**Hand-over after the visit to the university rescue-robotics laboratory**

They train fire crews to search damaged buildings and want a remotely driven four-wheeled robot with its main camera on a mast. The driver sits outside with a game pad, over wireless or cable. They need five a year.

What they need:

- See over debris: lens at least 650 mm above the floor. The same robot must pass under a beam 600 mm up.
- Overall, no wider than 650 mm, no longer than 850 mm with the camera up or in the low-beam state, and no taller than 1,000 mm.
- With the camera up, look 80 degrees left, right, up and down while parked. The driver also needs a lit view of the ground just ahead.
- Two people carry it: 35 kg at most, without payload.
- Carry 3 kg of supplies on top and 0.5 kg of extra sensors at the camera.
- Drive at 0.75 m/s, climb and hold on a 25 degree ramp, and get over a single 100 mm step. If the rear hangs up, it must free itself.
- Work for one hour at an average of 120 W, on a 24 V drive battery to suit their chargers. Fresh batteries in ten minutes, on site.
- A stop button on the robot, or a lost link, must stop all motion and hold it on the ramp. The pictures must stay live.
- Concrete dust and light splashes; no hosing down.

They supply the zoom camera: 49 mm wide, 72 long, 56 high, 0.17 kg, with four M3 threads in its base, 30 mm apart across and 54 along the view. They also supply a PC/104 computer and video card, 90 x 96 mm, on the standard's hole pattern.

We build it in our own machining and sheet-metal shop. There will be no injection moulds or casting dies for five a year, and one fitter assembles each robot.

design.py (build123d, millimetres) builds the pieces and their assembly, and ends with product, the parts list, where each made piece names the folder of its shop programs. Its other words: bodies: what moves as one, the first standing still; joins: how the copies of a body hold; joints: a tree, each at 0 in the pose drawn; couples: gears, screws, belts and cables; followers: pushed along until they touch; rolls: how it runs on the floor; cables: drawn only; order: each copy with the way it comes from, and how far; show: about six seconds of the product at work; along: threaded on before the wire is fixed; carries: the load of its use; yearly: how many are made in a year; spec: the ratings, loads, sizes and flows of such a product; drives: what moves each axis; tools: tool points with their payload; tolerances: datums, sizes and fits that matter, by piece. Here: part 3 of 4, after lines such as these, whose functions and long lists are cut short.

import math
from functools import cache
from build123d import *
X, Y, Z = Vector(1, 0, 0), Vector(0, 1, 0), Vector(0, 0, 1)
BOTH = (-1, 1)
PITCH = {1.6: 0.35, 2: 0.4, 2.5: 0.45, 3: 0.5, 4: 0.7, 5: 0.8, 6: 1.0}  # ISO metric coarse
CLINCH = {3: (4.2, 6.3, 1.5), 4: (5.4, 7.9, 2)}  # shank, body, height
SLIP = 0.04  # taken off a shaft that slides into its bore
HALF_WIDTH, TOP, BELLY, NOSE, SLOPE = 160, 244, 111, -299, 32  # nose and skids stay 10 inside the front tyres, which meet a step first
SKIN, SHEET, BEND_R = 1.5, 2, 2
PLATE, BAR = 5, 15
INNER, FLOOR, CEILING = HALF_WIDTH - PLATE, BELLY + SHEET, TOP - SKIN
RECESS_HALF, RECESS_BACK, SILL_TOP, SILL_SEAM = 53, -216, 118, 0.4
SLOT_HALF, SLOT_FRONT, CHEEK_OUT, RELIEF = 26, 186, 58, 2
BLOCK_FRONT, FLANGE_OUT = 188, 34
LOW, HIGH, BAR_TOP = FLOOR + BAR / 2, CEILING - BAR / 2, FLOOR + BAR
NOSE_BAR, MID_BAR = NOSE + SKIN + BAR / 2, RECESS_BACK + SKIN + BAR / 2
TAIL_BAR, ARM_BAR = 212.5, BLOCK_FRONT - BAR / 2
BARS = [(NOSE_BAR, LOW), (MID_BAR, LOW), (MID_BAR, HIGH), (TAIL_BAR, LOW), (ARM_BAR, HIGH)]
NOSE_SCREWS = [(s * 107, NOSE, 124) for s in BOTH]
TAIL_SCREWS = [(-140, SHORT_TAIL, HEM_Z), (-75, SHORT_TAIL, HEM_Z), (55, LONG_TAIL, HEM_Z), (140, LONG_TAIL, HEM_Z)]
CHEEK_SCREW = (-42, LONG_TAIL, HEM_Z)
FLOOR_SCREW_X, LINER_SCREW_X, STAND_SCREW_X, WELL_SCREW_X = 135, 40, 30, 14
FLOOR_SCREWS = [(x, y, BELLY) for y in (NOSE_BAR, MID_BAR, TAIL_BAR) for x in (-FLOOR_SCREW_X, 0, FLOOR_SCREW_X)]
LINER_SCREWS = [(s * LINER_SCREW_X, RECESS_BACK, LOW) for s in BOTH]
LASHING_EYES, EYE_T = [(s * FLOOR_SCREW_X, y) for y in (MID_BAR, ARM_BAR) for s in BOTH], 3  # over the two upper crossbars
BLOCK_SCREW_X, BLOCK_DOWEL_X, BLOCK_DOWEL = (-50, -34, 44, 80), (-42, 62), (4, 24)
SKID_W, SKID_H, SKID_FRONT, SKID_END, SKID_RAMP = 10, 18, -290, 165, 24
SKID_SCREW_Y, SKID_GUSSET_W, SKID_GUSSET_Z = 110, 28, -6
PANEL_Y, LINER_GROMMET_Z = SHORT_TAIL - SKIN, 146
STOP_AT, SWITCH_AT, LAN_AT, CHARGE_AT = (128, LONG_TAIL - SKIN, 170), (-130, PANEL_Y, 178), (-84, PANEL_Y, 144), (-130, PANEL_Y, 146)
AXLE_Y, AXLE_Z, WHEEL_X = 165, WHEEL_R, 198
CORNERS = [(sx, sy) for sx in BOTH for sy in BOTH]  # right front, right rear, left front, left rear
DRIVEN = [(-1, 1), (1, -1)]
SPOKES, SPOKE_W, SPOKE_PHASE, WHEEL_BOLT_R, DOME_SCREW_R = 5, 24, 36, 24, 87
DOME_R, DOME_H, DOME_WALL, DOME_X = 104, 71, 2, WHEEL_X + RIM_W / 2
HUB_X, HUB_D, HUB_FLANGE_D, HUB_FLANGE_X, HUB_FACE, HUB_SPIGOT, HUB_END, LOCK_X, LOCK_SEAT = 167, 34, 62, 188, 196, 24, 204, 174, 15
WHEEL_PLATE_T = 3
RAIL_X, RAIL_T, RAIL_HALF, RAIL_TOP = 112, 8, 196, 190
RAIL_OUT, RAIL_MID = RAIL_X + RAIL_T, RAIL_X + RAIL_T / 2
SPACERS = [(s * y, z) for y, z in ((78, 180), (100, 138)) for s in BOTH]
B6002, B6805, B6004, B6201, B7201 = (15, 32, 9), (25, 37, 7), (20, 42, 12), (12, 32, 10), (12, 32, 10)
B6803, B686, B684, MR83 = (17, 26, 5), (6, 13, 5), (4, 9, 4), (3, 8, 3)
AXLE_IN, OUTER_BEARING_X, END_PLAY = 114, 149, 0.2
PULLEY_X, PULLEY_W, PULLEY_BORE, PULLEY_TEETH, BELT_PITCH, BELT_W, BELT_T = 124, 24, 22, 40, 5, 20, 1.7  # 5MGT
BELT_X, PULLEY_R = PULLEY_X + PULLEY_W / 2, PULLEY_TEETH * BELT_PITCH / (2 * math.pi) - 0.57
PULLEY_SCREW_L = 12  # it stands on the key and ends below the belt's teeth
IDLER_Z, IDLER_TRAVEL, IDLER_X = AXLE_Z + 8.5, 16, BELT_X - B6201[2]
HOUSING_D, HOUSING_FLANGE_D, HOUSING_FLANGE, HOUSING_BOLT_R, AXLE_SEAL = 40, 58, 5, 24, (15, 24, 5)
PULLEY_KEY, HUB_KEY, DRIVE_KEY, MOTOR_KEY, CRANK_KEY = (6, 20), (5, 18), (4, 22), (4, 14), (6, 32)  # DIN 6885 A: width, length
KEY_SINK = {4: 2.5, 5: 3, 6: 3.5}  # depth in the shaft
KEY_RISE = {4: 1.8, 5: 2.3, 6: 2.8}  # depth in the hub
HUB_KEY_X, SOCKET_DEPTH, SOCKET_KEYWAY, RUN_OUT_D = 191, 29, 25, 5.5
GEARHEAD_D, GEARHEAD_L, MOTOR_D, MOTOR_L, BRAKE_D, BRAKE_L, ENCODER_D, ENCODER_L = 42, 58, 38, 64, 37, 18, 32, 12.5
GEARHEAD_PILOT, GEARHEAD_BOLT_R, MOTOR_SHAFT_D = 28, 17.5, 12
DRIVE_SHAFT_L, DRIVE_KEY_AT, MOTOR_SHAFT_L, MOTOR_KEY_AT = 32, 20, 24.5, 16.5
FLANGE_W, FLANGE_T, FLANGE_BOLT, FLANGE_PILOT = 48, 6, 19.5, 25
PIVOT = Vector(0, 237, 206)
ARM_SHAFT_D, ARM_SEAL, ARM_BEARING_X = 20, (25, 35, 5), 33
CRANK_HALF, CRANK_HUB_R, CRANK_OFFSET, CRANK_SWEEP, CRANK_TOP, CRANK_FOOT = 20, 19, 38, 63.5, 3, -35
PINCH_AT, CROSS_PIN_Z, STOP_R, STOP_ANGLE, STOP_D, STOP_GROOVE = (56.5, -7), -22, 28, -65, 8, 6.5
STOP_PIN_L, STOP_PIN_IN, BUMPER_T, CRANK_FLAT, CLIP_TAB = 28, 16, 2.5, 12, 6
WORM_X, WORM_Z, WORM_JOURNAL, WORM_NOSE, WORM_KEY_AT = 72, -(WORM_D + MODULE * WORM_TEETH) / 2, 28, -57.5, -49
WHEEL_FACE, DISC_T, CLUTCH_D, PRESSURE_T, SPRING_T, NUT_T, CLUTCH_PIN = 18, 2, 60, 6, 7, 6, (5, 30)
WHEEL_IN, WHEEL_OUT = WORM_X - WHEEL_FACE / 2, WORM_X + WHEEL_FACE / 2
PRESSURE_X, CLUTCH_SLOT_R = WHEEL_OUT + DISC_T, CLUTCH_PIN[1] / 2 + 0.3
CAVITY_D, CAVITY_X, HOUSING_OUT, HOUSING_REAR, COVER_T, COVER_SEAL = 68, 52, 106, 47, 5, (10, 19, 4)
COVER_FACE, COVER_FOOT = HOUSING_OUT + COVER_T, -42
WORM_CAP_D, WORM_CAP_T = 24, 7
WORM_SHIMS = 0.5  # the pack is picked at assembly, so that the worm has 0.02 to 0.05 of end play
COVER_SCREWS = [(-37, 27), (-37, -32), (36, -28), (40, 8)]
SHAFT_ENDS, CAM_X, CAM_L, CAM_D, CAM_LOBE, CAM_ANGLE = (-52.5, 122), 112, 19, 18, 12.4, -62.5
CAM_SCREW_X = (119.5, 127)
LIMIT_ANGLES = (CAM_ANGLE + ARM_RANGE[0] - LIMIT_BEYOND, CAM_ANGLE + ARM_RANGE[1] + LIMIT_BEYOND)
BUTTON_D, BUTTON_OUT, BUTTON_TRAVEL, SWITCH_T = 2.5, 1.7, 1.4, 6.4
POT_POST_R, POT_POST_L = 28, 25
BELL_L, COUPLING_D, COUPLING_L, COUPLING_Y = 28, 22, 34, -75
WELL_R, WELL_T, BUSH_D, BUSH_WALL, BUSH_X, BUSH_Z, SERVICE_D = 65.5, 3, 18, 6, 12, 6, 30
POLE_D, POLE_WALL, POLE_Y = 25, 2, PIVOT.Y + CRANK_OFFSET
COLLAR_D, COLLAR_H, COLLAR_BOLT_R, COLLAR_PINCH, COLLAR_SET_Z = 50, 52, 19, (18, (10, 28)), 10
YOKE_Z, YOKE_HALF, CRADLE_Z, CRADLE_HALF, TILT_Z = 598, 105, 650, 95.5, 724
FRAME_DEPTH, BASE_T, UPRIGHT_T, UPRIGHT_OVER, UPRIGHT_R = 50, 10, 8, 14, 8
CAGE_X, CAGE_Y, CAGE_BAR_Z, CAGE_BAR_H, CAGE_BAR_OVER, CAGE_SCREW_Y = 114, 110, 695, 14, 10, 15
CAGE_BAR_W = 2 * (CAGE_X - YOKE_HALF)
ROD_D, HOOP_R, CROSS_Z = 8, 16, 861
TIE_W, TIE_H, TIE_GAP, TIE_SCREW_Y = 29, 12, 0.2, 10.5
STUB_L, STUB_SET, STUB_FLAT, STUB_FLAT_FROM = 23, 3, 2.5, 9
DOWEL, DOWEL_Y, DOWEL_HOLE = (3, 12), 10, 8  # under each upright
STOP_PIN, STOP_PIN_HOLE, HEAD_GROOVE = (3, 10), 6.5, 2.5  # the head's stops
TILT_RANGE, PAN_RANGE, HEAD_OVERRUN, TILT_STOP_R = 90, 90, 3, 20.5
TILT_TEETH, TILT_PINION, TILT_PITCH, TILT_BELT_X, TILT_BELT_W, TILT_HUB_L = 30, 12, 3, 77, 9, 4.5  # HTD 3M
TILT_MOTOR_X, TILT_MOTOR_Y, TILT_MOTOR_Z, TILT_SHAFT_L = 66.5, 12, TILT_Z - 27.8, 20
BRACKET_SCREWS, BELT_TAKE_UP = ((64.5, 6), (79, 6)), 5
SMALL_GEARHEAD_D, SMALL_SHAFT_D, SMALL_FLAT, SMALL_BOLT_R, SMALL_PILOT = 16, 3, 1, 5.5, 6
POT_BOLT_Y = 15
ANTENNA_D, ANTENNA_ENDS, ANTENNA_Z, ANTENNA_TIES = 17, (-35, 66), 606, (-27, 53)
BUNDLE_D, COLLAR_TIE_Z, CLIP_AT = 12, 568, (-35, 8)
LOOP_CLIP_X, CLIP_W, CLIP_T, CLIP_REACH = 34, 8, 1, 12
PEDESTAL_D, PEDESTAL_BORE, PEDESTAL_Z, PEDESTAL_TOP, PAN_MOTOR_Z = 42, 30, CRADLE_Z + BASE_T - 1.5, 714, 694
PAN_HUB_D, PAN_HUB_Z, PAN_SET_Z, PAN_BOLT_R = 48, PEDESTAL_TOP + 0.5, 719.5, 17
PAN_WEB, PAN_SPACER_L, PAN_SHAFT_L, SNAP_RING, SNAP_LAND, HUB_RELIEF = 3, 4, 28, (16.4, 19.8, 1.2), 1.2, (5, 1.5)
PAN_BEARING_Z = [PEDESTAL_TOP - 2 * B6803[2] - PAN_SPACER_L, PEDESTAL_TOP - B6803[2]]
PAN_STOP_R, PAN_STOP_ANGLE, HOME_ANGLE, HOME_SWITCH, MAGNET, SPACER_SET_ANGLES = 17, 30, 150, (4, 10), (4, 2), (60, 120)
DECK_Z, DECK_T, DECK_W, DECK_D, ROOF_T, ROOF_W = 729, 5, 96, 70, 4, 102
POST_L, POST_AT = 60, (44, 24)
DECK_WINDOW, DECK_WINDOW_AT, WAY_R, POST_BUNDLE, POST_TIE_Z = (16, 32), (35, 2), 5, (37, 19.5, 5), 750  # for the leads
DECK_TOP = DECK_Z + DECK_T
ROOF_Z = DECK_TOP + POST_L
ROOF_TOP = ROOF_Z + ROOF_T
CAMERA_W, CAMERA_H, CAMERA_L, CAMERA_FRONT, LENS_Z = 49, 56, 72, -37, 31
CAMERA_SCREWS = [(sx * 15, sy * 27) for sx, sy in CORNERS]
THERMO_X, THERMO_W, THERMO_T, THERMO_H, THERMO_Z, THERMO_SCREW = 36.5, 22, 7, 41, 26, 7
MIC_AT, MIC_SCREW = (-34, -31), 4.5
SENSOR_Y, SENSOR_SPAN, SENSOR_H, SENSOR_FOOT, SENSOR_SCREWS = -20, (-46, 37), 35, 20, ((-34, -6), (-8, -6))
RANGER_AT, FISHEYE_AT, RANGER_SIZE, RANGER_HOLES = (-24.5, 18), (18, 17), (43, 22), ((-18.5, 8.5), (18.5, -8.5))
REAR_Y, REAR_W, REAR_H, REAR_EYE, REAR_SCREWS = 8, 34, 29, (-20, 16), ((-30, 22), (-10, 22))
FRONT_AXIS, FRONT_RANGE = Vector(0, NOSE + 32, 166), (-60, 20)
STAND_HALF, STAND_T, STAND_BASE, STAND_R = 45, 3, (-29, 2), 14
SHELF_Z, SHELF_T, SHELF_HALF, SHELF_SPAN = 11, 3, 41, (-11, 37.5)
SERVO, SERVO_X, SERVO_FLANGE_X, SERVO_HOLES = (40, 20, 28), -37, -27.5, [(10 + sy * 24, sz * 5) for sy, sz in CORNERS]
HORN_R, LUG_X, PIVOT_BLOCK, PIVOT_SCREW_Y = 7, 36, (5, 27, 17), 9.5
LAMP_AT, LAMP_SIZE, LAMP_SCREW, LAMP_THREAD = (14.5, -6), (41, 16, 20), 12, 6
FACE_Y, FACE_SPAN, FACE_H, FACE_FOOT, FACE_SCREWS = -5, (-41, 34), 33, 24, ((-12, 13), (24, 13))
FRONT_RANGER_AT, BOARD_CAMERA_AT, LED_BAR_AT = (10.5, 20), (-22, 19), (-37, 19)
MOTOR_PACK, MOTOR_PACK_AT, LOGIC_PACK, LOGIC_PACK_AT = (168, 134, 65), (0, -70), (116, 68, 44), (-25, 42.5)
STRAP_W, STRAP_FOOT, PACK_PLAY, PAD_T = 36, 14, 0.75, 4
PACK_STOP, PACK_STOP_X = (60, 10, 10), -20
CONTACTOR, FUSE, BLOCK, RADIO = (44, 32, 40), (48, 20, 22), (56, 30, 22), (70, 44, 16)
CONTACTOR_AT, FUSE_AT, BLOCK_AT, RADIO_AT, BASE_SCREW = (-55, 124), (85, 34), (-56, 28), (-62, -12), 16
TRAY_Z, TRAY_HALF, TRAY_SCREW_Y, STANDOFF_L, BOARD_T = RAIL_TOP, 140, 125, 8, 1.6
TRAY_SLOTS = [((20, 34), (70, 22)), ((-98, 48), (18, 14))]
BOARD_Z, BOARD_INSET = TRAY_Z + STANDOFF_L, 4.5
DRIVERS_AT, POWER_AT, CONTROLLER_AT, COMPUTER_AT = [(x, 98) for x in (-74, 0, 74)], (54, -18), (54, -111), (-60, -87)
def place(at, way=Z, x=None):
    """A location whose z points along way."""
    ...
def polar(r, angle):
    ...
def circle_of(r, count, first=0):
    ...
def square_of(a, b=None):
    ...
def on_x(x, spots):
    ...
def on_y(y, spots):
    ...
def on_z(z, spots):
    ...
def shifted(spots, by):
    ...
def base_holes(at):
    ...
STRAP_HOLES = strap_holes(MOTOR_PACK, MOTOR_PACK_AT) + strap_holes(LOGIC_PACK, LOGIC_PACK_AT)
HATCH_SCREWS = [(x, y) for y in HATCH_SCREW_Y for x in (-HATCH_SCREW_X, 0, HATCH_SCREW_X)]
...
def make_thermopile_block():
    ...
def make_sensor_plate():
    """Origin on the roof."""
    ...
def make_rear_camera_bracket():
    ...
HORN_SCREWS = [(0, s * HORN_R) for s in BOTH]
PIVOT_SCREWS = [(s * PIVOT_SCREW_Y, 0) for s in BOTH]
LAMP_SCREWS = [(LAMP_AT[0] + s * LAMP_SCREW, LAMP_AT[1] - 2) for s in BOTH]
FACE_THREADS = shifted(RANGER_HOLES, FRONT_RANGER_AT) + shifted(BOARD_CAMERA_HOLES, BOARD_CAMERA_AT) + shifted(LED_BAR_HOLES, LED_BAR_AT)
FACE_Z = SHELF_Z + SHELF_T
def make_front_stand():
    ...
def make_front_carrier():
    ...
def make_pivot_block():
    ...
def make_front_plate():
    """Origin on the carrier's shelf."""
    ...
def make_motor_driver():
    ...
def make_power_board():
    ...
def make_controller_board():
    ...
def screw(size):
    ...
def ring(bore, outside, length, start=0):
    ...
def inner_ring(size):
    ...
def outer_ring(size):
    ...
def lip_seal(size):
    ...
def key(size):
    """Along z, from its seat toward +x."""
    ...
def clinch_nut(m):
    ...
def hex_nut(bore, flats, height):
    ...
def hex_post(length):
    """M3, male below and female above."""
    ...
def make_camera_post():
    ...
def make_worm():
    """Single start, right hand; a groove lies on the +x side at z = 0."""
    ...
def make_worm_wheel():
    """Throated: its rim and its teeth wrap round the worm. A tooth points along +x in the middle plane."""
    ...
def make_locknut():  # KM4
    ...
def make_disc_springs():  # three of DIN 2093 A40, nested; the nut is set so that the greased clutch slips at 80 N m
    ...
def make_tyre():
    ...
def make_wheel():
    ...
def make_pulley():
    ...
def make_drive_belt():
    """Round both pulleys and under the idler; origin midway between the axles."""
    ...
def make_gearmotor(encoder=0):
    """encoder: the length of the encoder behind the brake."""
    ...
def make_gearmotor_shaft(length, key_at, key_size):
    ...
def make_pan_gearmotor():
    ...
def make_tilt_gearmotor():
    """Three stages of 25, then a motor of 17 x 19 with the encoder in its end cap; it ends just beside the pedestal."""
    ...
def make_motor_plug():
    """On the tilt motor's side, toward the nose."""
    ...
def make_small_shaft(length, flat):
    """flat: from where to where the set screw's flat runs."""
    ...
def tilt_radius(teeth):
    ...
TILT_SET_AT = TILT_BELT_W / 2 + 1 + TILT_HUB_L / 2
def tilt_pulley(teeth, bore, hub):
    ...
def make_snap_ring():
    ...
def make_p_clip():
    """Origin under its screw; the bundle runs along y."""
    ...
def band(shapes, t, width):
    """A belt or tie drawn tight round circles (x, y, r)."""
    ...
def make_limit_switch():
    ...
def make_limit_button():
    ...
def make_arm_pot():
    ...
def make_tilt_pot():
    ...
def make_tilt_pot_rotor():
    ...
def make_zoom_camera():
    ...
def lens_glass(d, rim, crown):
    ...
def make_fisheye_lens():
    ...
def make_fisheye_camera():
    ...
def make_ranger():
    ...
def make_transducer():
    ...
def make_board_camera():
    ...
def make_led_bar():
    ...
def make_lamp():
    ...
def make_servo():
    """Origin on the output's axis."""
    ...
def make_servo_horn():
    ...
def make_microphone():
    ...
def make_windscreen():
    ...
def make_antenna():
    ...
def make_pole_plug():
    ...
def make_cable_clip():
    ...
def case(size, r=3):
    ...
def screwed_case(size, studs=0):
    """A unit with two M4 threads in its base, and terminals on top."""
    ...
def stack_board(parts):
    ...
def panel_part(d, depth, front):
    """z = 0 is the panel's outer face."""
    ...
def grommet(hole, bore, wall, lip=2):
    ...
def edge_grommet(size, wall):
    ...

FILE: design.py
# Screws go in with medium thread lock; those of the lid, the hatch and the domes, and those in plastic, have a nylon patch instead.
SCREWS = {
    "Floor screw": "ISO7380 M4x10", "Frame screw": "ISO7380 M5x16", "Spacer screw": "ISO7380 M5x16", "Housing screw": "ISO7380 M4x10",
    "Gearhead screw, thread lock": "ISO10642 M4x12", "Flange screw": "ISO4762 M4x12", "Idler bolt": "ISO4017 M6x20", "Idler screw, thread lock": "ISO7380 M6x10",
    "Pulley screw, thread lock": f"ISO4026 M5x{PULLEY_SCREW_L}", "Wheel bolt": "ISO7380 M5x20", "Dome screw": "ISO7380 M4x20", "Hub screw, thread lock": "ISO4762 M5x20",
    "Skid screw": "ISO4762 M4x20", "Skid gusset screw": "ISO7380 M3x8", "Tray screw": "ISO7380 M4x10", "Strap screw, thread lock": "ISO7380 M4x6", "Hatch screw": "ISO7380 M4x8", "Base screw": "ISO7380 M4x8",
    "Board screw": "ISO7380 M3x6", "Lid screw": "ISO7380 M3x6", "Lashing eye screw": "ISO7380 M4x12", "Liner screw": "ISO7380 M3x8",
    "Foot bolt": "ISO4762 M5x20", "Top bolt": "ISO4762 M5x25", "Well screw": "ISO7380 M3x8", "Motor bolt": "ISO4762 M4x45", "Cover screw": "ISO4762 M4x12",
    "Coupling screw": "ISO4026 M4x5", "Cam screw": "ISO4026 M3x4", "Limit screw": "ISO4762 M2x12", "Pot plate screw": "ISO7380 M3x6", "Pinch bolt": "ISO4762 M5x35",
    "Collar pinch bolt": "ISO4762 M4x16", "Collar set screw": "ISO4026 M4x12", "Collar bolt": "ISO4762 M4x16", "Gusset screw": "ISO7380 M3x8",
    "Cage screw": "ISO4762 M4x20", "Hoop screw": "ISO4026 M4x5", "Tie screw": "ISO4762 M3x16", "Stub screw": "ISO4026 M3x8", "Tilt pot screw": "ISO4762 M2.5x8",
    "Cradle screw": "ISO4762 M3x12", "Tilt bracket screw": "ISO4762 M4x12", "Tilt pinch screw": "ISO4762 M3x16", "Clip screw": "ISO7380 M3x6", "Pan spacer screw": "ISO4026 M3x8",
    "Small motor screw": "ISO10642 M2x6", "Tilt pulley screw": "ISO4026 M3x4", "Pan screw": "ISO4026 M3x8",
    "Deck screw": "ISO10642 M3x10", "Roof screw": "ISO10642 M3x10", "Camera screw": "ISO7380 M3x10", "Bracket screw": "ISO7380 M3x6", "Sensor screw": "ISO4762 M2x5",
    "Stand screw": "ISO7380 M3x8", "Servo screw": "ISO7380 M3x8", "Horn screw": "ISO4762 M2x5", "Pivot screw": "ISO7380 M3x8", "Lamp screw": "ISO10642 M2x8",
    "Front plate screw": "ISO7380 M3x5"}


# ---------------------------------------------------------------- places
def screws(name, spots, way, frame=Location()):
    """way: the side that the heads face."""
    return [frame * place(p, way) * screw(SCREWS[name]) for p in spots]


def each(piece, places):
    return [at * piece for at in places]


def axle_at(corner, x=0):
    """z points out along the axle; the key is uppermost."""
    return place((corner[0] * x, corner[1] * AXLE_Y, AXLE_Z), X * corner[0], Z)


def at_corners(piece, x=0, shift=Location()):
    return [axle_at(c, x) * shift * piece for c in CORNERS]


def corner_screws(name, spots, way):
    return [s for c in CORNERS for s in screws(name, spots, way, axle_at(c))]


def on_shaft(x, out=1):
    """Along the arm's shaft; the key faces the nose."""
    return place(PIVOT + X * x, X * out, -Y)


def on_worm(y):
    return place(PIVOT + (WORM_X, y, WORM_Z), Y, Z)


def on_pole(z):
    return Pos(0, POLE_Y, z)


def on_tilt(x, out):
    return place((x, POLE_Y, TILT_Z), X * out, -Y)


def facing(frame, y, at, way=-1):
    """On a plate that faces the nose (or the tail), with x across and y up."""
    return frame * place((at[0], y, at[1]), Y * way, X * -way)


def on_tray(at, z=BOARD_Z):
    return Pos(*at, z)


def key_seat(d, size, at):
    return Pos(d / 2 - KEY_SINK[size[0]], 0, at)


ARM, FRONT = Pos(PIVOT), Pos(FRONT_AXIS)
ROOF, SHELF, DECK = on_pole(ROOF_TOP), FRONT * Pos(0, 0, FACE_Z), on_pole(DECK_Z)
BELL_Y = BLOCK_FRONT - PIVOT.Y
MOTORS = [axle_at(c, RAIL_X - FLANGE_T) * Rot(0, 0, 180) for c in DRIVEN] + [on_worm(BELL_Y - BELL_L - FLANGE_T)]
GUSSETS = [place((sx * half, POLE_Y + sy * (FRAME_DEPTH + SHEET) / 2, z), Y * sx, X * -sx) for half, z in ((YOKE_HALF, YOKE_Z), (CRADLE_HALF, CRADLE_Z)) for sx, sy in CORNERS]
GUSSET_SPOTS = [[(sx * (half - x), POLE_Y + sy * (FRAME_DEPTH / 2 + SHEET), z + up) for x, up in GUSSET_HOLES] for half, z in ((YOKE_HALF, YOKE_Z), (CRADLE_HALF, CRADLE_Z)) for sx, sy in CORNERS]
TILT_MOTOR, PAN_MOTOR = place((TILT_MOTOR_X, POLE_Y + TILT_MOTOR_Y, TILT_MOTOR_Z), X, -Y), on_pole(PAN_MOTOR_Z)
TILT_BRACKET = on_pole(CRADLE_Z + BASE_T) * Pos(0, TILT_MOTOR_Y)
P_CLIPS = [ARM * place((0, CLIP_TAB, CRANK_HUB_R), Z, -X), on_pole(CRADLE_Z) * place(LOOP_CLIP_SCREW, Y, X)]
RANGERS = [facing(ROOF, SENSOR_Y, RANGER_AT), facing(SHELF, FACE_Y, FRONT_RANGER_AT)]
FISHEYES = [facing(ROOF, SENSOR_Y, FISHEYE_AT), facing(ROOF, REAR_Y + SHEET, REAR_EYE, 1)]
POT_X, YOKE_IN = COVER_FACE + POT_POST_L + SHEET, YOKE_HALF - UPRIGHT_T
STACK_Z = BOARD_Z + BOARD_T + 15
ANTENNA_Y = -(FRAME_DEPTH + ANTENNA_D) / 2

BUNDLE_AT = (7, -(COLLAR_D + BUNDLE_D) / 2)
PANEL_PARTS = [place(p, Y) for p in (STOP_AT, LAN_AT, SWITCH_AT, CHARGE_AT)]

if __name__ == "__main__":
    middle_bar, rail, washer = make_middle_bar(), make_rail(), ring(6.4, 12, 1.6)
    arm_bearings = [on_shaft(s * ARM_BEARING_X, s) for s in BOTH]
    worm_bearings = [on_worm(WORM_JOURNAL), on_worm(-WORM_JOURNAL - B7201[2])]
    tilt_bearings = [on_tilt(-YOKE_IN, -1), on_tilt(CRADLE_HALF, -1)]
    idlers = [place((s * RAIL_OUT, 0, IDLER_Z), X * s) for s in BOTH]
    idler_l = IDLER_X - RAIL_OUT + 2 * B6201[2]
    pinion_bearing = TILT_MOTOR * Pos(0, 0, TILT_BEARING_X - TILT_MOTOR_X)
    belt_way = Vector(0, TILT_MOTOR_Y, TILT_MOTOR_Z - TILT_Z)
    halves = [on_pole(CROSS_Z), on_pole(CROSS_Z) * Rot(180, 0, 0)]
    tie_y, tie_z = FRAME_DEPTH / 2, YOKE_Z - ANTENNA_Z
    assembly = Compound(children=[
        Location() * make_floor_pan(),  # Floor pan-1
        Location() * make_lid(),  # Lid-1
        Location() * make_recess_liner(),  # Recess liner-1
        Pos(-INNER, 0, 0) * make_short_side_plate(),  # Short side plate-1
        Pos(INNER, 0, 0) * make_long_side_plate(),  # Long side plate-1
        place(PIVOT + X * INNER, X) * grommet(SERVICE_D, 0, PLATE),  # Service plug-1
        Pos(0, *BARS[0]) * make_nose_bar(),  # Nose bar-1
        *[Pos(0, *at) * middle_bar for at in BARS[1:3]],  # Middle bar
        Pos(0, *BARS[3]) * make_tail_bar(),  # Tail bar-1
        Pos(0, *BARS[4]) * make_arm_bar(),  # Arm bar-1
        *each(make_skid(), [Pos(s * RAIL_MID, 0, BELLY) for s in BOTH]),  # Skid
        *each(make_skid_gusset(), [place((s * RAIL_MID, SKID_FRONT - SHEET / 2, BELLY), Y * -s, X * s) for s in BOTH]),  # Skid gusset
        *screws("Floor screw", FLOOR_SCREWS, -Z),  # Floor screw
        *[bolt for s in BOTH for bolt in screws("Frame screw", on_x(s * HALF_WIDTH, BARS), X * s)],  # Frame screw
        *screws("Skid screw", on_z(BELLY - SKID_H + 8, SKID_SCREWS), -Z),  # Skid screw
        *screws("Skid gusset screw", [(s * RAIL_MID, SKID_FRONT - SHEET, BELLY + SKID_GUSSET_Z) for s in BOTH], -Y),  # Skid gusset screw
        *screws("Lid screw", NOSE_SCREWS, -Y) + screws("Lid screw", TAIL_SCREWS + [CHEEK_SCREW], Y),  # Lid screw
        *each(make_lashing_eye(), [Pos(x, y, TOP) * Rot(0, 0, 180 if y > 0 else 0) for x, y in LASHING_EYES]),  # Lashing eye
        *screws("Lashing eye screw", on_z(TOP + EYE_T, LASHING_EYES), Z),  # Lashing eye screw
        *each(clinch_nut(3), [place(Vector(p) - Y * (SKIN + SHEET), -Y) for p in TAIL_SCREWS]),  # Tail nut
        *screws("Liner screw", LINER_SCREWS, -Y),  # Liner screw
        place((0, RECESS_BACK, LINER_GROMMET_Z), Y) * grommet(14, 10, SKIN),  # Liner grommet-1

        *[Rot(0, 0, 90 - 90 * s) * Pos(RAIL_X, 0, 0) * rail for s in BOTH],  # Rail
        *each(make_spacer(), [place(p, X * s) for s in BOTH for p in on_x(s * RAIL_OUT, SPACERS)]),  # Spacer
        *[bolt for s in BOTH for x, out in ((HALF_WIDTH, s), (RAIL_X, -s)) for bolt in screws("Spacer screw", on_x(s * x, SPACERS), X * out)],  # Spacer screw
        *at_corners(make_bearing_housing(), HALF_WIDTH),  # Bearing housing
        *corner_screws("Housing screw", on_z(HALF_WIDTH + HOUSING_FLANGE, circle_of(HOUSING_BOLT_R, 4, 45)), Z),  # Housing screw
        *at_corners(lip_seal(AXLE_SEAL), HALF_WIDTH),  # Axle seal
        *at_corners(outer_ring(B6002), OUTER_BEARING_X),  # Wall bearing outer ring
        *at_corners(inner_ring(B6002), OUTER_BEARING_X),  # Wall bearing inner ring
        *at_corners(outer_ring(B6805), AXLE_IN),  # Rail bearing outer ring
        *at_corners(inner_ring(B6805), AXLE_IN),  # Rail bearing inner ring
        *at_corners(make_axle()),  # Axle
        *at_corners(key(PULLEY_KEY), 0, key_seat(PULLEY_BORE, PULLEY_KEY, BELT_X)),  # Pulley key
        *at_corners(make_pulley(), PULLEY_X),  # Pulley
        *corner_screws("Pulley screw, thread lock", [(PULLEY_BORE / 2 - KEY_SINK[6] + 6 + PULLEY_SCREW_L, 0, BELT_X)], X),  # Pulley screw, thread lock
        *each(make_drive_belt(), [Pos(s * BELT_X, 0, AXLE_Z) for s in BOTH]),  # Drive belt
        *each(make_idler_bush(), idlers),  # Idler bush
        *each(ring(*B6201), [at * Pos(0, 0, idler_l - k * B6201[2]) for at in idlers for k in (2, 1)]),  # Idler bearing
        *each(washer, [at * Pos(0, 0, -RAIL_T - 1.6) for at in idlers]),  # Idler washer
        *each(ring(6.4, 18, 1.6), [at * Pos(0, 0, idler_l) for at in idlers]),  # Idler end washer
        *[bolt for at in idlers for bolt in screws("Idler screw, thread lock", [(0, 0, idler_l + 1.6)], Z, at)],  # Idler screw, thread lock
        *[bolt for at in idlers for bolt in screws("Idler bolt", [(0, 0, -RAIL_T - 1.6)], -Z, at)],  # Idler bolt
        *each(make_gearmotor(ENCODER_L), MOTORS[:2]),  # Drive gearmotor
        *each(make_gearmotor_shaft(DRIVE_SHAFT_L, DRIVE_KEY_AT, DRIVE_KEY), MOTORS[:2]),  # Drive gearmotor shaft
        *each(key(DRIVE_KEY), [at * key_seat(MOTOR_SHAFT_D, DRIVE_KEY, DRIVE_KEY_AT) for at in MOTORS[:2]]),  # Drive key
        *each(key(MOTOR_KEY), [MOTORS[2] * key_seat(MOTOR_SHAFT_D, MOTOR_KEY, MOTOR_KEY_AT), on_worm(0) * key_seat(B7201[0], MOTOR_KEY, WORM_KEY_AT)]),  # Motor key
        *each(make_motor_flange(), MOTORS),  # Motor flange
        *[bolt for at in MOTORS for bolt in screws("Gearhead screw, thread lock", on_z(FLANGE_T, circle_of(GEARHEAD_BOLT_R, 4)), Z, at)],  # Gearhead screw, thread lock
        *[bolt for at in MOTORS[:2] for bolt in screws("Flange screw", on_z(0, square_of(FLANGE_BOLT)), -Z, at)],  # Flange screw

        *at_corners(key(HUB_KEY), 0, key_seat(B6002[0], HUB_KEY, HUB_KEY_X)),  # Hub key
        *at_corners(make_hub()),  # Hub
        *corner_screws("Hub screw, thread lock", [(LOCK_SEAT, 0, LOCK_X)], X),  # Hub screw, thread lock
        *at_corners(make_wheel(), WHEEL_X),  # Wheel
        *at_corners(make_tyre(), WHEEL_X),  # Tyre
        *at_corners(make_wheel_plate(), HUB_END),  # Wheel plate
        *corner_screws("Wheel bolt", on_z(HUB_END + WHEEL_PLATE_T, circle_of(WHEEL_BOLT_R, SPOKES)), Z),  # Wheel bolt
        *at_corners(make_dome(), DOME_X),  # Dome
        *at_corners(make_dome_ring(), DOME_X),  # Dome ring
        *each(ring(4, 5, 6, -6), [axle_at(c, DOME_X) * place(p, -Z) for c in CORNERS for p in on_z(0, circle_of(DOME_SCREW_R, SPOKES, SPOKE_PHASE))]),  # Dome insert
        *corner_screws("Dome screw", on_z(HUB_END - 4, circle_of(DOME_SCREW_R, SPOKES, SPOKE_PHASE)), -Z),  # Dome screw

        ARM * make_worm_housing(),  # Worm housing-1
        ARM * make_arm_cheek(),  # Arm cheek-1
        ARM * make_housing_cover(),  # Housing cover-1
        ARM * make_well_liner(),  # Well liner-1
        place(PIVOT + BUSH_AT, Y) * grommet(BUSH_D, BUNDLE_D + 0.2, BUSH_WALL, 0.8),  # Harness bush-1
        *screws("Foot bolt", [(x, TAIL_BAR, FLOOR + 5.5) for x in BLOCK_SCREW_X], -Z),  # Foot bolt
        *screws("Top bolt", [(x, ARM_BAR - BAR / 2, HIGH) for x in BLOCK_SCREW_X], -Y),  # Top bolt
        *each(ring(0, *BLOCK_DOWEL), [Pos(x, TAIL_BAR, FLOOR) for x in BLOCK_DOWEL_X] + [place((x, ARM_BAR - BAR / 2, HIGH), Y) for x in BLOCK_DOWEL_X]),  # Block dowel
        *screws("Well screw", [(s * WELL_SCREW_X, ARM_BAR - BAR / 2 - WELL_T, HIGH) for s in BOTH], -Y),  # Well screw
        *screws("Cover screw", on_x(COVER_FACE, COVER_SCREWS), X, ARM),  # Cover screw
        *each(outer_ring(B6004), arm_bearings),  # Arm bearing outer ring
        *each(inner_ring(B6004), arm_bearings),  # Arm bearing inner ring
        *each(lip_seal(ARM_SEAL), [on_shaft(s * (SLOT_HALF + ARM_SEAL[2]), -s) for s in BOTH]),  # Arm seal
        on_shaft(COVER_FACE - COVER_SEAL[2]) * lip_seal(COVER_SEAL),  # Cover seal-1
        on_shaft(-CHEEK_OUT) * ring(0, B6004[1], 4),  # End cap-1
        *each(ring(0, STOP_D, BUMPER_T), [place(PIVOT + at, -X) for at in BUMPERS]),  # Bumper
        on_shaft(0) * make_arm_shaft(),  # Arm shaft-1
        *each(make_seal_sleeve(), [on_shaft(s * CRANK_HALF, s) for s in BOTH]),  # Seal sleeve
        on_shaft(0) * key_seat(ARM_SHAFT_D, CRANK_KEY, 0) * key(CRANK_KEY),  # Crank key-1
        ARM * make_crank(),  # Crank-1
        place(PIVOT + (STOP_PIN_IN - CRANK_HALF, *polar(STOP_R, STOP_ANGLE)), -X) * ring(0, STOP_D + 0.01, STOP_PIN_L),  # Stop pin-1
        place(PIVOT + (CRANK_HALF, CRANK_OFFSET, CROSS_PIN_Z), -X) * ring(3.6, 6 + SLIP, 2 * CRANK_HALF),  # Cross pin-1
        *screws("Pinch bolt", [(CRANK_HALF, *PINCH_AT)], X, ARM),  # Pinch bolt
        *each(ring(ARM_SHAFT_D + 0.1, CLUTCH_D, DISC_T), [on_shaft(WHEEL_IN - DISC_T), on_shaft(WHEEL_OUT)]),  # Friction disc
        place(PIVOT + X * WORM_X, X, -Z) * make_worm_wheel(),  # Worm wheel-1
        on_shaft(PRESSURE_X) * make_pressure_plate(),  # Pressure plate-1
        on_shaft(PRESSURE_X + PRESSURE_T / 2) * place((CLUTCH_PIN[1] / 2, 0, 0), -X) * ring(0, *CLUTCH_PIN),  # Clutch pin-1
        on_shaft(PRESSURE_X + PRESSURE_T) * make_disc_springs(),  # Disc springs-1
        *each(make_locknut(), [on_shaft(PRESSURE_X + PRESSURE_T + SPRING_T), on_shaft(-ARM_BEARING_X - B6004[2], -1)]),  # Locknut
        on_worm(0) * make_worm(),  # Worm-1
        *each(outer_ring(B7201), worm_bearings),  # Worm bearing outer ring
        *each(inner_ring(B7201), worm_bearings),  # Worm bearing inner ring
        on_worm(HOUSING_REAR - WORM_CAP_T) * ring(0, WORM_CAP_D, WORM_CAP_T),  # Worm cap-1
        on_worm(-WORM_JOURNAL - B7201[2] - WORM_SHIMS) * ring(FLANGE_PILOT, B7201[1] - 0.1, WORM_SHIMS),  # Worm shims-1
        on_worm(COUPLING_Y) * make_coupling(),  # Coupling-1
        *screws("Coupling screw", [(-COUPLING_D / 2 + SLIP / 2, 0, COUPLING_L - 8)], -X, on_worm(COUPLING_Y)),  # Coupling screw
        on_worm(BELL_Y) * make_coupling_housing(),  # Coupling housing-1
        MOTORS[2] * make_gearmotor(),  # Arm gearmotor-1
        MOTORS[2] * make_gearmotor_shaft(MOTOR_SHAFT_L, MOTOR_KEY_AT, MOTOR_KEY),  # Arm gearmotor shaft-1
        *screws("Motor bolt", on_z(0, square_of(FLANGE_BOLT)), -Z, MOTORS[2]),  # Motor bolt
        (cam := place(PIVOT + X * CAM_X, X, (0, *polar(1, CAM_ANGLE)))) * make_switch_cam(),  # Switch cam-1
        *screws("Cam screw", [(-d / 2 - 4, 0, x - CAM_X) for d, x in zip((COVER_SEAL[0], 6), CAM_SCREW_X)], -X, cam),  # Cam screw
        *each(make_limit_switch(), [ARM * limit_place(a) for a in LIMIT_ANGLES]),  # Limit switch
        *each(make_limit_button(), [ARM * limit_place(a) for a in LIMIT_ANGLES]),  # Limit switch button
        *screws("Limit screw", [p + X * SWITCH_T for p in LIMIT_SCREWS], X, ARM),  # Limit screw
        *each(hex_post(POT_POST_L), [ARM * place(p, X) for p in on_x(COVER_FACE, POT_POSTS)]),  # Pot post
        place(PIVOT + X * (POT_X - SHEET), X, Z) * make_pot_plate(),  # Pot plate-1
        *screws("Pot plate screw", on_x(POT_X, POT_POSTS), X, ARM),  # Pot plate screw
        on_shaft(POT_X) * make_arm_pot(),  # Arm potentiometer-1
        on_shaft(POT_X) * ring(0, 6, 18.5, -14.5),  # Arm potentiometer shaft-1
        on_shaft(POT_X - SHEET, -1) * hex_nut(9, 12, 2),  # Pot nut-1

        on_pole(PIVOT.Z + CRANK_FOOT) * make_pole(),  # Pole-1
        on_pole(PIVOT.Z + CRANK_FOOT) * make_pole_plug(),  # Pole plug-1
        (collar := on_pole(YOKE_Z - COLLAR_H)) * make_collar(),  # Collar-1
        *screws("Collar pinch bolt", [(PINCH_SEAT, COLLAR_PINCH[0], z) for z in COLLAR_PINCH[1]], X, collar),  # Collar pinch bolt
        *screws("Collar set screw", [(0, -POLE_D / 2 - 12, COLLAR_SET_Z)], -Y, collar),  # Collar set screw
        *screws("Collar bolt", on_z(BASE_T - 4.4, COLLAR_BOLTS), Z, on_pole(YOKE_Z)),  # Collar bolt
        on_pole(COLLAR_TIE_Z) * band([(0, 0, COLLAR_D / 2), (*BUNDLE_AT, BUNDLE_D / 2 + 0.5)], 1.2, 3.5),  # Collar tie-1
        on_pole(YOKE_Z) * make_yoke_base(),  # Yoke base-1
        *each(make_yoke_upright(), [on_pole(YOKE_Z + BASE_T) * Rot(0, 0, 90 - 90 * s) * Pos(YOKE_IN, 0, 0) for s in BOTH]),  # Yoke upright
        *each(ring(0, *DOWEL), [on_pole(z - DOWEL[1] / 2) * Pos(at) for half, z in ((YOKE_HALF, YOKE_Z), (CRADLE_HALF, CRADLE_Z)) for at in base_dowels(half)]),  # Upright dowel
        *each(make_gusset(), GUSSETS),  # Gusset
        *[bolt for spots in GUSSET_SPOTS for bolt in screws("Gusset screw", spots, Y * math.copysign(1, spots[0][1] - POLE_Y))],  # Gusset screw
        *each(make_cage_bar(), [on_pole(CAGE_BAR_Z) * Rot(0, 0, 90 - 90 * s) * Pos(CAGE_X, 0, 0) for s in BOTH]),  # Cage bar
        *[bolt for sx, sy in CORNERS for bolt in screws("Cage screw", [(sx * (YOKE_HALF + CAGE_BAR_W - 4.5), sy * CAGE_SCREW_Y, CAGE_BAR_H / 2)], X * sx, on_pole(CAGE_BAR_Z))],  # Cage screw
        on_pole(CAGE_BAR_Z) * Rot(0, 0, -HOOP_ANGLE) * make_lower_hoop(),  # Lower hoop-1
        on_pole(CAGE_BAR_Z) * Rot(0, 0, HOOP_ANGLE) * make_upper_hoop(),  # Upper hoop-1
        *[bolt for sx, sy in CORNERS for bolt in screws("Hoop screw", [(sx * (CAGE_X + ROD_D / 2 + 5), sy * CAGE_Y, CAGE_BAR_H / 2)], X * sx, on_pole(CAGE_BAR_Z))],  # Hoop screw
        *each(make_cross_tie(), halves),  # Cross tie
        *[bolt for at in halves for bolt in screws("Tie screw", [(0, -TIE_SCREW_Y, TIE_GAP + TIE_H - 3)], Z, at)],  # Tie screw
        place((ANTENNA_ENDS[0], POLE_Y + ANTENNA_Y, ANTENNA_Z), X) * make_antenna(),  # Antenna-1
        *each(band([(tie_y, tie_z, 0.05), (tie_y, tie_z + BASE_T, 0.05), (ANTENNA_Y, 0, ANTENNA_D / 2)], 1, 2.5), [place((x, POLE_Y, ANTENNA_Z), X, Y) for x in ANTENNA_TIES]),  # Antenna tie
        *each(make_tilt_stub(), [on_tilt(-CRADLE_HALF, -1), on_tilt(YOKE_IN, -1)]),  # Tilt stub
        *[bolt for x in (STUB_SET - CRADLE_HALF, YOKE_IN + STUB_SET) for s in BOTH for bolt in screws("Stub screw", [(x, POLE_Y + s * ((B686[1] - SLIP) / 2 + 8), TILT_Z)], Y * s)],  # Stub screw
        *each(outer_ring(B686), tilt_bearings),  # Tilt bearing outer ring
        *each(inner_ring(B686), tilt_bearings),  # Tilt bearing inner ring
        on_tilt(-YOKE_HALF, -1) * make_tilt_pot(),  # Tilt potentiometer-1
        on_tilt(-YOKE_HALF, -1) * make_tilt_pot_rotor(),  # Tilt potentiometer rotor-1
        *screws("Tilt pot screw", [(-YOKE_HALF - 2, POLE_Y + s * POT_BOLT_Y, TILT_Z - 6) for s in BOTH], -X),  # Tilt pot screw
        *each(ring(0, *STOP_PIN), [place((s * (CRADLE_HALF - STOP_PIN_HOLE), POLE_Y, TILT_Z - TILT_STOP_R), X * s) for s in BOTH]),  # Tilt stop pin
        on_tilt(TILT_BELT_X, 1) * tilt_pulley(TILT_TEETH, B686[0], 14),  # Tilt pulley-1
        TILT_MOTOR * place((0, 0, TILT_BELT_X - TILT_MOTOR_X), -Z, X) * tilt_pulley(TILT_PINION, SMALL_SHAFT_D, 10),  # Tilt motor pulley-1
        *screws("Tilt pulley screw", [(TILT_BELT_X + TILT_SET_AT, -STUB_FLAT - 4, TILT_Z), (TILT_BELT_X - TILT_SET_AT, TILT_MOTOR_Y - SMALL_FLAT - 4, TILT_MOTOR_Z)], -Y, on_pole(0)),  # Tilt pulley screw
        place((TILT_BELT_X, POLE_Y, TILT_Z), X, belt_way) * band([(0, 0, tilt_radius(TILT_TEETH)), (belt_way.length, 0, tilt_radius(TILT_PINION))], 1.2, TILT_BELT_W),  # Tilt belt-1
        pinion_bearing * outer_ring(MR83),  # Pinion bearing outer ring-1
        pinion_bearing * inner_ring(MR83),  # Pinion bearing inner ring-1

        on_pole(CRADLE_Z) * make_cradle_base(),  # Cradle base-1
        *each(make_cradle_upright(), [on_pole(CRADLE_Z + BASE_T) * Rot(0, 0, 90 + 90 * s) * Pos(-CRADLE_HALF, 0, 0) for s in BOTH]),  # Cradle upright
        on_pole(CRADLE_Z + BASE_T) * Pos(*CLIP_AT) * make_cable_clip(),  # Cable clip-1
        *each(make_p_clip(), P_CLIPS),  # Harness clip
        *[bolt for at in P_CLIPS for bolt in screws("Clip screw", [(0, 0, 2 * CLIP_T)], Z, at)],  # Clip screw
        TILT_BRACKET * make_tilt_bracket(),  # Tilt bracket-1
        *screws("Tilt bracket screw", on_z(4.4, BRACKET_SCREWS), -Z, on_pole(CRADLE_Z)),  # Tilt bracket screw
        *screws("Tilt pinch screw", [TILT_PINCH], Z, TILT_BRACKET),  # Tilt pinch screw
        TILT_MOTOR * make_tilt_gearmotor(),  # Tilt gearmotor-1
        TILT_MOTOR * make_motor_plug(),  # Tilt gearmotor plug-1
        TILT_MOTOR * make_small_shaft(TILT_SHAFT_L, (0.5, 5)),  # Tilt gearmotor shaft-1
        on_pole(PEDESTAL_Z) * make_pedestal(),  # Pedestal-1
        *screws("Cradle screw", on_z(3.5, PEDESTAL_BOLTS), -Z, on_pole(CRADLE_Z)),  # Cradle screw
        PAN_MOTOR * make_pan_gearmotor(),  # Pan gearmotor-1
        PAN_MOTOR * Rot(0, 0, -90) * make_small_shaft(PAN_SHAFT_L, (PAN_SHAFT_L - 5, PAN_SHAFT_L)),  # Pan gearmotor shaft-1
        *screws("Small motor screw", [(s * SMALL_BOLT_R, 0, PAN_WEB) for s in BOTH], Z, PAN_MOTOR),  # Small motor screw
        *each(outer_ring(B6803), [on_pole(z) for z in PAN_BEARING_Z]),  # Pan bearing outer ring
        *each(inner_ring(B6803), [on_pole(z) for z in PAN_BEARING_Z]),  # Pan bearing inner ring
        on_pole(PAN_BEARING_Z[1] - PAN_SPACER_L) * make_pan_spacer(),  # Pan spacer-1
        *[bolt for a in SPACER_SET_ANGLES for bolt in screws("Pan spacer screw", [((B6803[1] - SLIP) / 2 + 8, 0, 0)], X, on_pole(SPACER_SET_Z) * Rot(0, 0, a))],  # Pan spacer screw
        on_pole(PAN_BEARING_Z[0] - SNAP_RING[2]) * make_snap_ring(),  # Snap ring-1
        on_pole(PAN_HUB_Z + HEAD_GROOVE - 0.5 - STOP_PIN[1]) * Pos(*PAN_STOP_AT) * ring(0, *STOP_PIN),  # Pan stop pin-1
        on_pole(PEDESTAL_TOP - HOME_SWITCH[1]) * Pos(*HOME_AT) * ring(0, HOME_SWITCH[0] - 0.1, HOME_SWITCH[1]),  # Home switch-1
        on_pole(PAN_HUB_Z) * Pos(*HOME_AT) * ring(0, *MAGNET),  # Home magnet-1
        on_pole(PAN_HUB_Z) * make_pan_hub(),  # Pan hub-1
        *screws("Pan screw", [(0, POLE_Y - SMALL_FLAT - 8, PAN_SET_Z)], -Y),  # Pan screw
        DECK * make_camera_deck(),  # Camera deck-1
        DECK * Pos(*DECK_WINDOW_AT) * edge_grommet(DECK_WINDOW, DECK_T),  # Deck grommet-1
        on_pole(POST_TIE_Z) * band([(*POST_AT, 3), POST_BUNDLE], 1, 2.5),  # Post tie-1
        *screws("Deck screw", on_z(DECK_T, circle_of(PAN_BOLT_R, 4, 45)), Z, DECK),  # Deck screw
        *each(make_camera_post(), [DECK * Pos(*at, DECK_T) for at in square_of(*POST_AT)]),  # Camera post
        *screws("Camera screw", on_z(0, square_of(*POST_AT) + CAMERA_SCREWS + THERMO_SCREWS + MIC_SCREWS), -Z, DECK),  # Camera screw
        on_pole(DECK_TOP) * make_zoom_camera(),  # Zoom camera-1
        facing(on_pole(DECK_TOP), CAMERA_FRONT + 2, (0, LENS_Z)) * lens_glass(28, 1.5, 2),  # Zoom camera glass-1
        DECK * Pos(THERMO_X, THERMO_Y, DECK_T) * make_thermopile_block(),  # Thermopile block-1
        facing(on_pole(DECK_TOP), THERMO_Y + THERMO_T / 2, (THERMO_X, THERMO_Z)) * lens_glass(8.9, THERMO_T, 1),  # Thermopile-1
        DECK * Pos(*MIC_AT, DECK_T) * make_microphone(),  # Microphone-1
        DECK * Pos(*MIC_AT, DECK_T) * make_windscreen(),  # Microphone windscreen-1
        on_pole(ROOF_Z) * make_camera_roof(),  # Camera roof-1

        *screws("Roof screw", on_z(0, square_of(*POST_AT)), Z, ROOF),  # Roof screw
        ROOF * make_sensor_plate(),  # Sensor plate-1
        ROOF * make_rear_camera_bracket(),  # Rear camera bracket-1
        *screws("Bracket screw", on_z(SHEET, SENSOR_SCREWS + REAR_SCREWS), Z, ROOF),  # Bracket screw
        *each(make_fisheye_camera(), [at * Pos(0, 0, -SHEET) for at in FISHEYES]),  # Fisheye camera
        *each(make_fisheye_lens(), FISHEYES),  # Fisheye lens
        *each(ring(12, 17, 3), FISHEYES),  # Lens ring
        *each(lens_glass(19, 1.5, 3), [at * Pos(0, 0, 8) for at in FISHEYES]),  # Fisheye lens glass
        *each(make_ranger(), RANGERS),  # Ultrasonic ranger
        *each(make_transducer(), [at * Pos(s * 12, 0, 3) for at in RANGERS for s in BOTH]),  # Ultrasonic transducer
        *screws("Sensor screw", on_y(SENSOR_Y - 3, shifted(RANGER_HOLES, RANGER_AT)), -Y, ROOF) + screws("Sensor screw", on_y(FACE_Y - 3, FACE_THREADS), -Y, SHELF),  # Sensor screw

        FRONT * make_front_stand(),  # Front stand-1
        *screws("Stand screw", [(s * STAND_SCREW_X, NOSE_BAR, BAR_TOP + STAND_T) for s in BOTH], Z),  # Stand screw
        FRONT * make_front_carrier(),  # Front carrier-1
        FRONT * make_servo(),  # Servo-1
        FRONT * make_servo_horn(),  # Servo horn-1
        *screws("Servo screw", on_x(SERVO_FLANGE_X - 2.5, SERVO_HOLES), -X, FRONT),  # Servo screw
        *screws("Horn screw", on_x(-STAND_HALF, HORN_SCREWS), -X, FRONT),  # Horn screw
        FRONT * place((LUG_X + 1, 0, 0), X) * ring(0, B684[0], 12),  # Pivot pin-1
        FRONT * Pos(STAND_HALF, 0, 0) * make_pivot_block(),  # Pivot block-1
        FRONT * place((STAND_HALF, 0, 0), X) * outer_ring(B684),  # Pivot bearing outer ring-1
        FRONT * place((STAND_HALF, 0, 0), X) * inner_ring(B684),  # Pivot bearing inner ring-1
        *screws("Pivot screw", on_x(STAND_HALF + PIVOT_BLOCK[0], PIVOT_SCREWS), X, FRONT),  # Pivot screw
        FRONT * Pos(*LAMP_AT, SHELF_Z) * make_lamp(),  # Lamp-1
        *screws("Lamp screw", on_z(FACE_Z, LAMP_SCREWS), Z, FRONT),  # Lamp screw
        SHELF * make_front_plate(),  # Front plate-1
        *screws("Front plate screw", on_z(SHEET, FACE_SCREWS), Z, SHELF),  # Front plate screw
        facing(SHELF, FACE_Y, BOARD_CAMERA_AT) * make_board_camera(),  # Board camera-1
        facing(SHELF, FACE_Y, LED_BAR_AT) * make_led_bar(),  # LED bar-1

        Pos(0, 0, BELLY) * make_battery_hatch(),  # Battery hatch-1
        *each(clinch_nut(4), [Pos(p) for p in on_z(FLOOR, HATCH_SCREWS)]),  # Hatch nut
        *screws("Hatch screw", on_z(BELLY - SHEET, HATCH_SCREWS), -Z),  # Hatch screw
        *each(make_pack_stop(), [Pos(*at, BELLY + PACK_STOP[2] / 2) for at in PACK_STOPS]),  # Pack stop
        Pos(*MOTOR_PACK_AT, BELLY) * case(MOTOR_PACK, 8),  # Motor pack-1
        Pos(*LOGIC_PACK_AT, BELLY) * case(LOGIC_PACK, 8),  # Logic pack-1
        *each(case((90, STRAP_W - 6, PAD_T)), [Pos(*at, BELLY + pack[2]) for at, pack in ((MOTOR_PACK_AT, MOTOR_PACK), (LOGIC_PACK_AT, LOGIC_PACK))]),  # Pack pad
        Pos(*MOTOR_PACK_AT, BELLY) * make_motor_pack_strap(),  # Motor pack strap-1
        Pos(*LOGIC_PACK_AT, BELLY) * make_logic_pack_strap(),  # Logic pack strap-1
        *each(clinch_nut(4), [place(p, -Z) for p in on_z(BELLY - SHEET, STRAP_HOLES)]),  # Strap nut
        *screws("Strap screw, thread lock", on_z(BELLY + SKIN, STRAP_HOLES), Z),  # Strap screw, thread lock
        Pos(*CONTACTOR_AT, FLOOR) * screwed_case(CONTACTOR, 2),  # Contactor-1
        on_tray(FUSE_AT, TRAY_Z + SHEET) * screwed_case(FUSE, 2),  # Fuse holder-1
        on_tray(BLOCK_AT, TRAY_Z + SHEET) * screwed_case(BLOCK, 5),  # Distribution block-1
        on_tray(RADIO_AT, TRAY_Z + SHEET) * screwed_case(RADIO),  # Wireless bridge-1
        *screws("Base screw", on_z(BELLY, base_holes(CONTACTOR_AT)) + on_z(TRAY_Z, TRAY_BASES) + on_z(BELLY - SHEET, PACK_STOP_SCREWS), -Z),  # Base screw
        PANEL_PARTS[0] * panel_part(16, 26, [(20, 4), (13, 11), (29, 20)]),  # Stop button-1
        PANEL_PARTS[1] * panel_part(16, 22, [(21, 3), (18, 9)]),  # LAN socket-1
        PANEL_PARTS[2] * panel_part(12, 18, [(17, 2), (10, 6)]),  # Main switch-1
        PANEL_PARTS[3] * panel_part(12, 16, [(16, 2), (13, 8)]),  # Charging socket-1
        *each(hex_nut(16, 19, 3), [at * Pos(0, 0, -SHEET - 3) for at in PANEL_PARTS[:2]]),  # Large panel nut
        *each(hex_nut(12, 15, 3), [at * Pos(0, 0, -SHEET - 3) for at in PANEL_PARTS[2:]]),  # Small panel nut
        Pos(0, 0, TRAY_Z) * make_tray(),  # Tray-1
        on_tray(TRAY_SLOTS[0][0], TRAY_Z) * edge_grommet(TRAY_SLOTS[0][1], SHEET),  # Long tray grommet-1
        on_tray(TRAY_SLOTS[1][0], TRAY_Z) * edge_grommet(TRAY_SLOTS[1][1], SHEET),  # Short tray grommet-1
        *screws("Tray screw", on_z(TRAY_Z + SHEET, TRAY_SCREWS), Z),  # Tray screw
        *each(ring(3, CLINCH[3][0], STANDOFF_L), [on_tray(at, TRAY_Z) for at in STANDOFFS]),  # Standoff
        *each(make_motor_driver(), [on_tray(at) for at in DRIVERS_AT]),  # Motor driver
        on_tray(POWER_AT) * make_power_board(),  # Power board-1
        on_tray(CONTROLLER_AT) * make_controller_board(),  # Controller board-1
        on_tray(COMPUTER_AT) * stack_board([((-8, 4), (40, 40, 11)), ((0, -42), (66, 8, 15)), ((36, 10), (12, 44, 9))]),  # Computer-1
        *each(hex_post(15), [on_tray(at, BOARD_Z + BOARD_T) for at in STANDOFFS[-4:]]),  # Stack post
        on_tray(COMPUTER_AT, STACK_Z) * stack_board([((-10, -6), (22, 22, 2.5)), ((0, -42), (66, 8, 8)), ((36, 10), (10, 48, 8))]),  # Capture board-1
        *screws("Board screw", on_z(BOARD_Z + BOARD_T, STANDOFFS[:-4]) + on_z(STACK_Z + BOARD_T, STANDOFFS[-4:]), Z),  # Board screw
    ])


# ---------------------------------------------------------------- product
def made(material, finish, *names, **more):
    return {name: {"folder": name.lower().replace(" ", "_"), "material": material, "finish": finish, **more} for name in names}


def bought(what, finish, grams, material=None, threads=(), **more):
    return {"bought": what, "finish": finish, "grams": grams, **({"material": material} if material else {}), **({"threads": list(threads)} if threads else {}), **more}


def thread(d, at, way, length, male=False, pitch=None):
    return {"male": male, "d": d, "pitch": pitch or PITCH[d], "from": list(Vector(at)), "to": list(Vector(at) + way * length)}


def threads(d, spots, way, length):
    return [thread(d, at, way, length) for at in spots]


def rings(name, size):
    return {f"{name} {part} ring": {"bought": f"BEARING {size}"} for part in ("outer", "inner")}


def n(name, *numbers):
    return [f"{name}-{k}" for k in numbers or (1,)]


def run(name, first, last):
    return n(name, *range(first, last + 1))


def nth(name, k, size):
    """The k-th set of size copies."""
    return run(name, (k - 1) * size + 1, k * size)


def one(*names):
    return [f"{name}-1" for name in names]


def bearing(name, k=1):
    return [f"{name} outer ring-{k}", f"{name} inner ring-{k}"]


def put(copies, way=None, travel=40, **more):
    return {"put": copies, **({"from": list(way), "travel": travel} if way else {}), **more}


def group(name, *steps):
    return {"group": name, "steps": list(steps)}


def fit(name, way, travel):
    return put([f"@{name}"], way, travel)


ALUMINIUM, SHEET_METAL, STEEL = "aluminium 6061-T6", "aluminium 5052-H32", "steel C45"
DRIVE_MOTOR = "brushed DC motor 24 V 150 W 7000 rpm with planetary gearhead 126:1, spring-applied brake 24 V 0.3 N m, 500-line encoder and suppressor"
ARM_MOTOR = "brushed DC motor 24 V 150 W 7000 rpm with planetary gearhead 35:1, spring-applied brake 12 V 0.3 N m and suppressor"
PAN_UNIT = "brushed DC motor 12 V 3 W 12000 rpm with planetary gearhead 370:1, encoder and suppressor"
TILT_UNIT = "brushed DC motor 12 V 2 W 12000 rpm with three-stage planetary gearhead 231:1, encoder, suppressor and plug"
WORM_BEARING = "angular contact ball bearing 7201 B, 12 x 32 x 10"
SERVO_UNIT, LIMIT_UNIT = "low-profile metal-gear servo 5 V 0.6 N m with potentiometer", "subminiature microswitch 30 V 1 A with sprung button"
ARM_POT, TILT_POT = "conductive plastic potentiometer 5 k, 340 degrees, M9 bush", "hollow-shaft potentiometer 5 k, bore 6 with a flat"
ZOOM_UNIT, FISHEYE_UNIT, RANGER_UNIT, MIC_UNIT = "zoom block camera 12 V 2 W with RS-232 control", "fish-eye lens 180 degrees, M12 x 0.5", "ultrasonic ranger 5 V, 43 mm", "electret microphone with amplifier 3.3 V"
GEARHEAD_THREADS = threads(4, on_z(0, circle_of(GEARHEAD_BOLT_R, 4)), -Z, 10)
SMALL_THREADS = threads(2, [(s * SMALL_BOLT_R, 0, 0) for s in BOTH], -Z, 4)
BASE_THREADS = threads(4, on_z(0, base_holes((0, 0))), Z, 8)

PIECES = {
    **made(SHEET_METAL, "aluminium", "Lid", "Floor pan", "Recess liner", "Tray", "Motor pack strap", "Logic pack strap", "Skid gusset", "Gusset", "Pot plate",
           "Sensor plate", "Rear camera bracket", "Front stand", "Front plate", "Battery hatch", "Wheel plate", "Lashing eye"),
    **made(ALUMINIUM, "aluminium", "Short side plate", "Long side plate", "Nose bar", "Middle bar", "Tail bar", "Arm bar", "Skid", "Rail", "Spacer", "Bearing housing",
           "Idler bush", "Motor flange", "Hub", "Worm housing", "Arm cheek", "Housing cover", "Coupling housing", "Switch cam", "Collar", "Yoke base", "Yoke upright",
           "Cage bar", "Lower hoop", "Upper hoop", "Cross tie", "Cradle base", "Cradle upright", "Tilt bracket", "Pedestal", "Pan hub", "Camera deck", "Camera roof",
           "Thermopile block", "Front carrier", "Pivot block", "Pack stop"),
    **made("aluminium 7075-T6", "aluminium", "Crank"),
    **made(STEEL, "blackened steel", "Pressure plate", "Coupling"),
    **made("alloy steel 42CrMo4", "blackened steel", "Arm shaft", "Axle"),
    **made("stainless steel 304", "stainless steel", "Pole"),
    **made("stainless steel 303", "stainless steel", "Seal sleeve", "Tilt stub", "Pan spacer"),
    **made("ABS", "#9a968c paint", "Dome"),
    **made("ABS", "grey plastic", "Dome ring"),
    **made("PA12", "grey plastic", "Well liner"),
    **made("FR4", "green", "Motor driver", "Power board", "Controller board"),
    **{name: {"bought": size} for name, size in SCREWS.items()},
    **{name: {"bought": SCREWS[name], "finish": "blackened steel"} for name in ("Gusset screw", "Sensor screw", "Tie screw", "Stand screw")},
    **rings("Wall bearing", 6002), **rings("Rail bearing", 6805), **rings("Arm bearing", 6004),
    **rings("Tilt bearing", 686), **rings("Pan bearing", 6803), **rings("Pivot bearing", 684),
    "Worm bearing outer ring": bought(WORM_BEARING, "steel", 26, "bearing steel 100Cr6"), "Worm bearing inner ring": bought(WORM_BEARING, "steel", 10, "bearing steel 100Cr6"),
    "Worm": bought("hardened and ground worm shaft, module 2, one start, 25 pitch diameter, journals finished by its maker", "steel", 215, "alloy steel 42CrMo4"),
    "Worm wheel": bought("throated worm wheel CuSn12Ni, module 2, 30 teeth, centre distance 42.5, bore 20", "bronze", 405, "phosphor bronze"),
    "Idler bearing": {"bought": "BEARING 6201"}, "Idler washer": {"bought": "ISO7089 M6"}, "Dome insert": {"bought": "INSERT M4x6"},
    "Idler end washer": bought("large washer ISO 7093, M6", "zinc steel", 2.8, "steel DC01"),
    "Tail nut": {"bought": "CLINCH M3"}, "Strap nut": {"bought": "CLINCH M4"}, "Hatch nut": {"bought": "CLINCH M4"}, "Standoff": {"bought": "STANDOFF M3x8"},
    "Pivot pin": {"bought": "ISO2338 4x12"}, "Block dowel": {"bought": "ISO2338 4x24"}, "Upright dowel": {"bought": "ISO2338 3x12"},
    "Tilt stop pin": {"bought": "ISO2338 3x10"}, "Pan stop pin": {"bought": "ISO2338 3x10"}, "Home magnet": {"bought": "MAGNET 4x2"},
    "Home switch": bought("Hall switch 5 V in a barrel 3.9 x 10, with lead", "black plastic", 0.5, "PBT-GF30"),
    "Snap ring": bought("snap ring for a 17 mm shaft, 1.2 thick", "blackened steel", 0.9, "spring steel", flexible=True),
    "Harness clip": bought("P-clip 12 mm", "black plastic", 1, "PA6"),
    **{f"Pinion bearing {part} ring": bought("ball bearing MR83ZZ, 3 x 8 x 3", "steel", grams, "bearing steel 100Cr6") for part, grams in (("outer", 0.4), ("inner", 0.2))},
    "Stop pin": bought("hardened dowel pin ISO 8734, 8 m6 x 28", "steel", 11, "bearing steel 100Cr6"),
    "Clutch pin": bought("hardened dowel pin ISO 8734, {} m6 x {}".format(*CLUTCH_PIN), "steel", 4.6, "bearing steel 100Cr6"),
    "Cross pin": bought("slotted spring pin ISO 8752, 6 x 40", "blackened steel", 5.5, "spring steel"),
    "Tyre": bought("knobby foam-rubber tyre, 12 inch, 300 x 36", "#2b2b2e rubber", 360, "rubber NR"),
    "Wheel": bought("five-spoke moulded wheel for 12 inch tyres, centre bored and drilled", "#1f48c8 plastic", 230, "PP"),
    "Pulley": bought("timing pulley 40-5MGT-20, bore 22 with keyway", "aluminium", 165, ALUMINIUM, [thread(5, (PULLEY_BORE / 2 + KEY_RISE[6], 0, PULLEY_W / 2), X, 17)]),
    "Drive belt": bought("toothed belt 870-5MGT-20, glass cord", "black rubber", 70, "rubber CR"),
    "Tilt pulley": bought("timing pulley HTD 30-3M-9, bore 6", "brass", 56, "brass C360", [thread(3, (B686[0] / 2, 0, TILT_SET_AT), X, 4)]),
    "Tilt motor pulley": bought("timing pulley HTD 12-3M-9, bore 3", "brass", 10, "brass C360", [thread(3, (SMALL_SHAFT_D / 2, 0, TILT_SET_AT), X, 3.5)]),
    "Tilt belt": bought("toothed belt HTD 126-3M-9", "black rubber", 3, "rubber CR"),
    **{name: bought(f"parallel key DIN 6885 A {w} x {w} x {length}", "steel", round(w * w * length * 0.0073, 1), STEEL)
       for name, (w, length) in (("Pulley key", PULLEY_KEY), ("Hub key", HUB_KEY), ("Drive key", DRIVE_KEY), ("Motor key", MOTOR_KEY), ("Crank key", CRANK_KEY))},
    **{name: bought("shaft lip seal {} x {} x {}".format(*size), "black rubber", 4, "rubber NBR") for name, size in (("Axle seal", AXLE_SEAL), ("Arm seal", ARM_SEAL), ("Cover seal", COVER_SEAL))},
    "End cap": bought("bore sealing cap 42 x 4", "black rubber", 9, "rubber NBR"),
    "Worm cap": bought(f"bore sealing cap {WORM_CAP_D} x {WORM_CAP_T}", "black rubber", 5, "rubber NBR"),
    "Worm shims": bought(f"pack of bearing shims {FLANGE_PILOT} x {B7201[1]}, in steps of 0.025", "steel", 1.2, "spring steel"),
    "Pole plug": bought("ribbed tube plug 25 x 2", "black plastic", 2, "LDPE"),
    "Bumper": bought("rubber bumper 8 x 2.5", "black rubber", 0.2, "rubber NBR"),
    "Liner grommet": bought("cable grommet 14 x 10", "black rubber", 1, "rubber EPDM"),
    "Harness bush": bought("split strain-relief bush 18 x 12", "black rubber", 2, "rubber EPDM"),
    "Service plug": bought("blind grommet 30", "black rubber", 7, "rubber EPDM"),
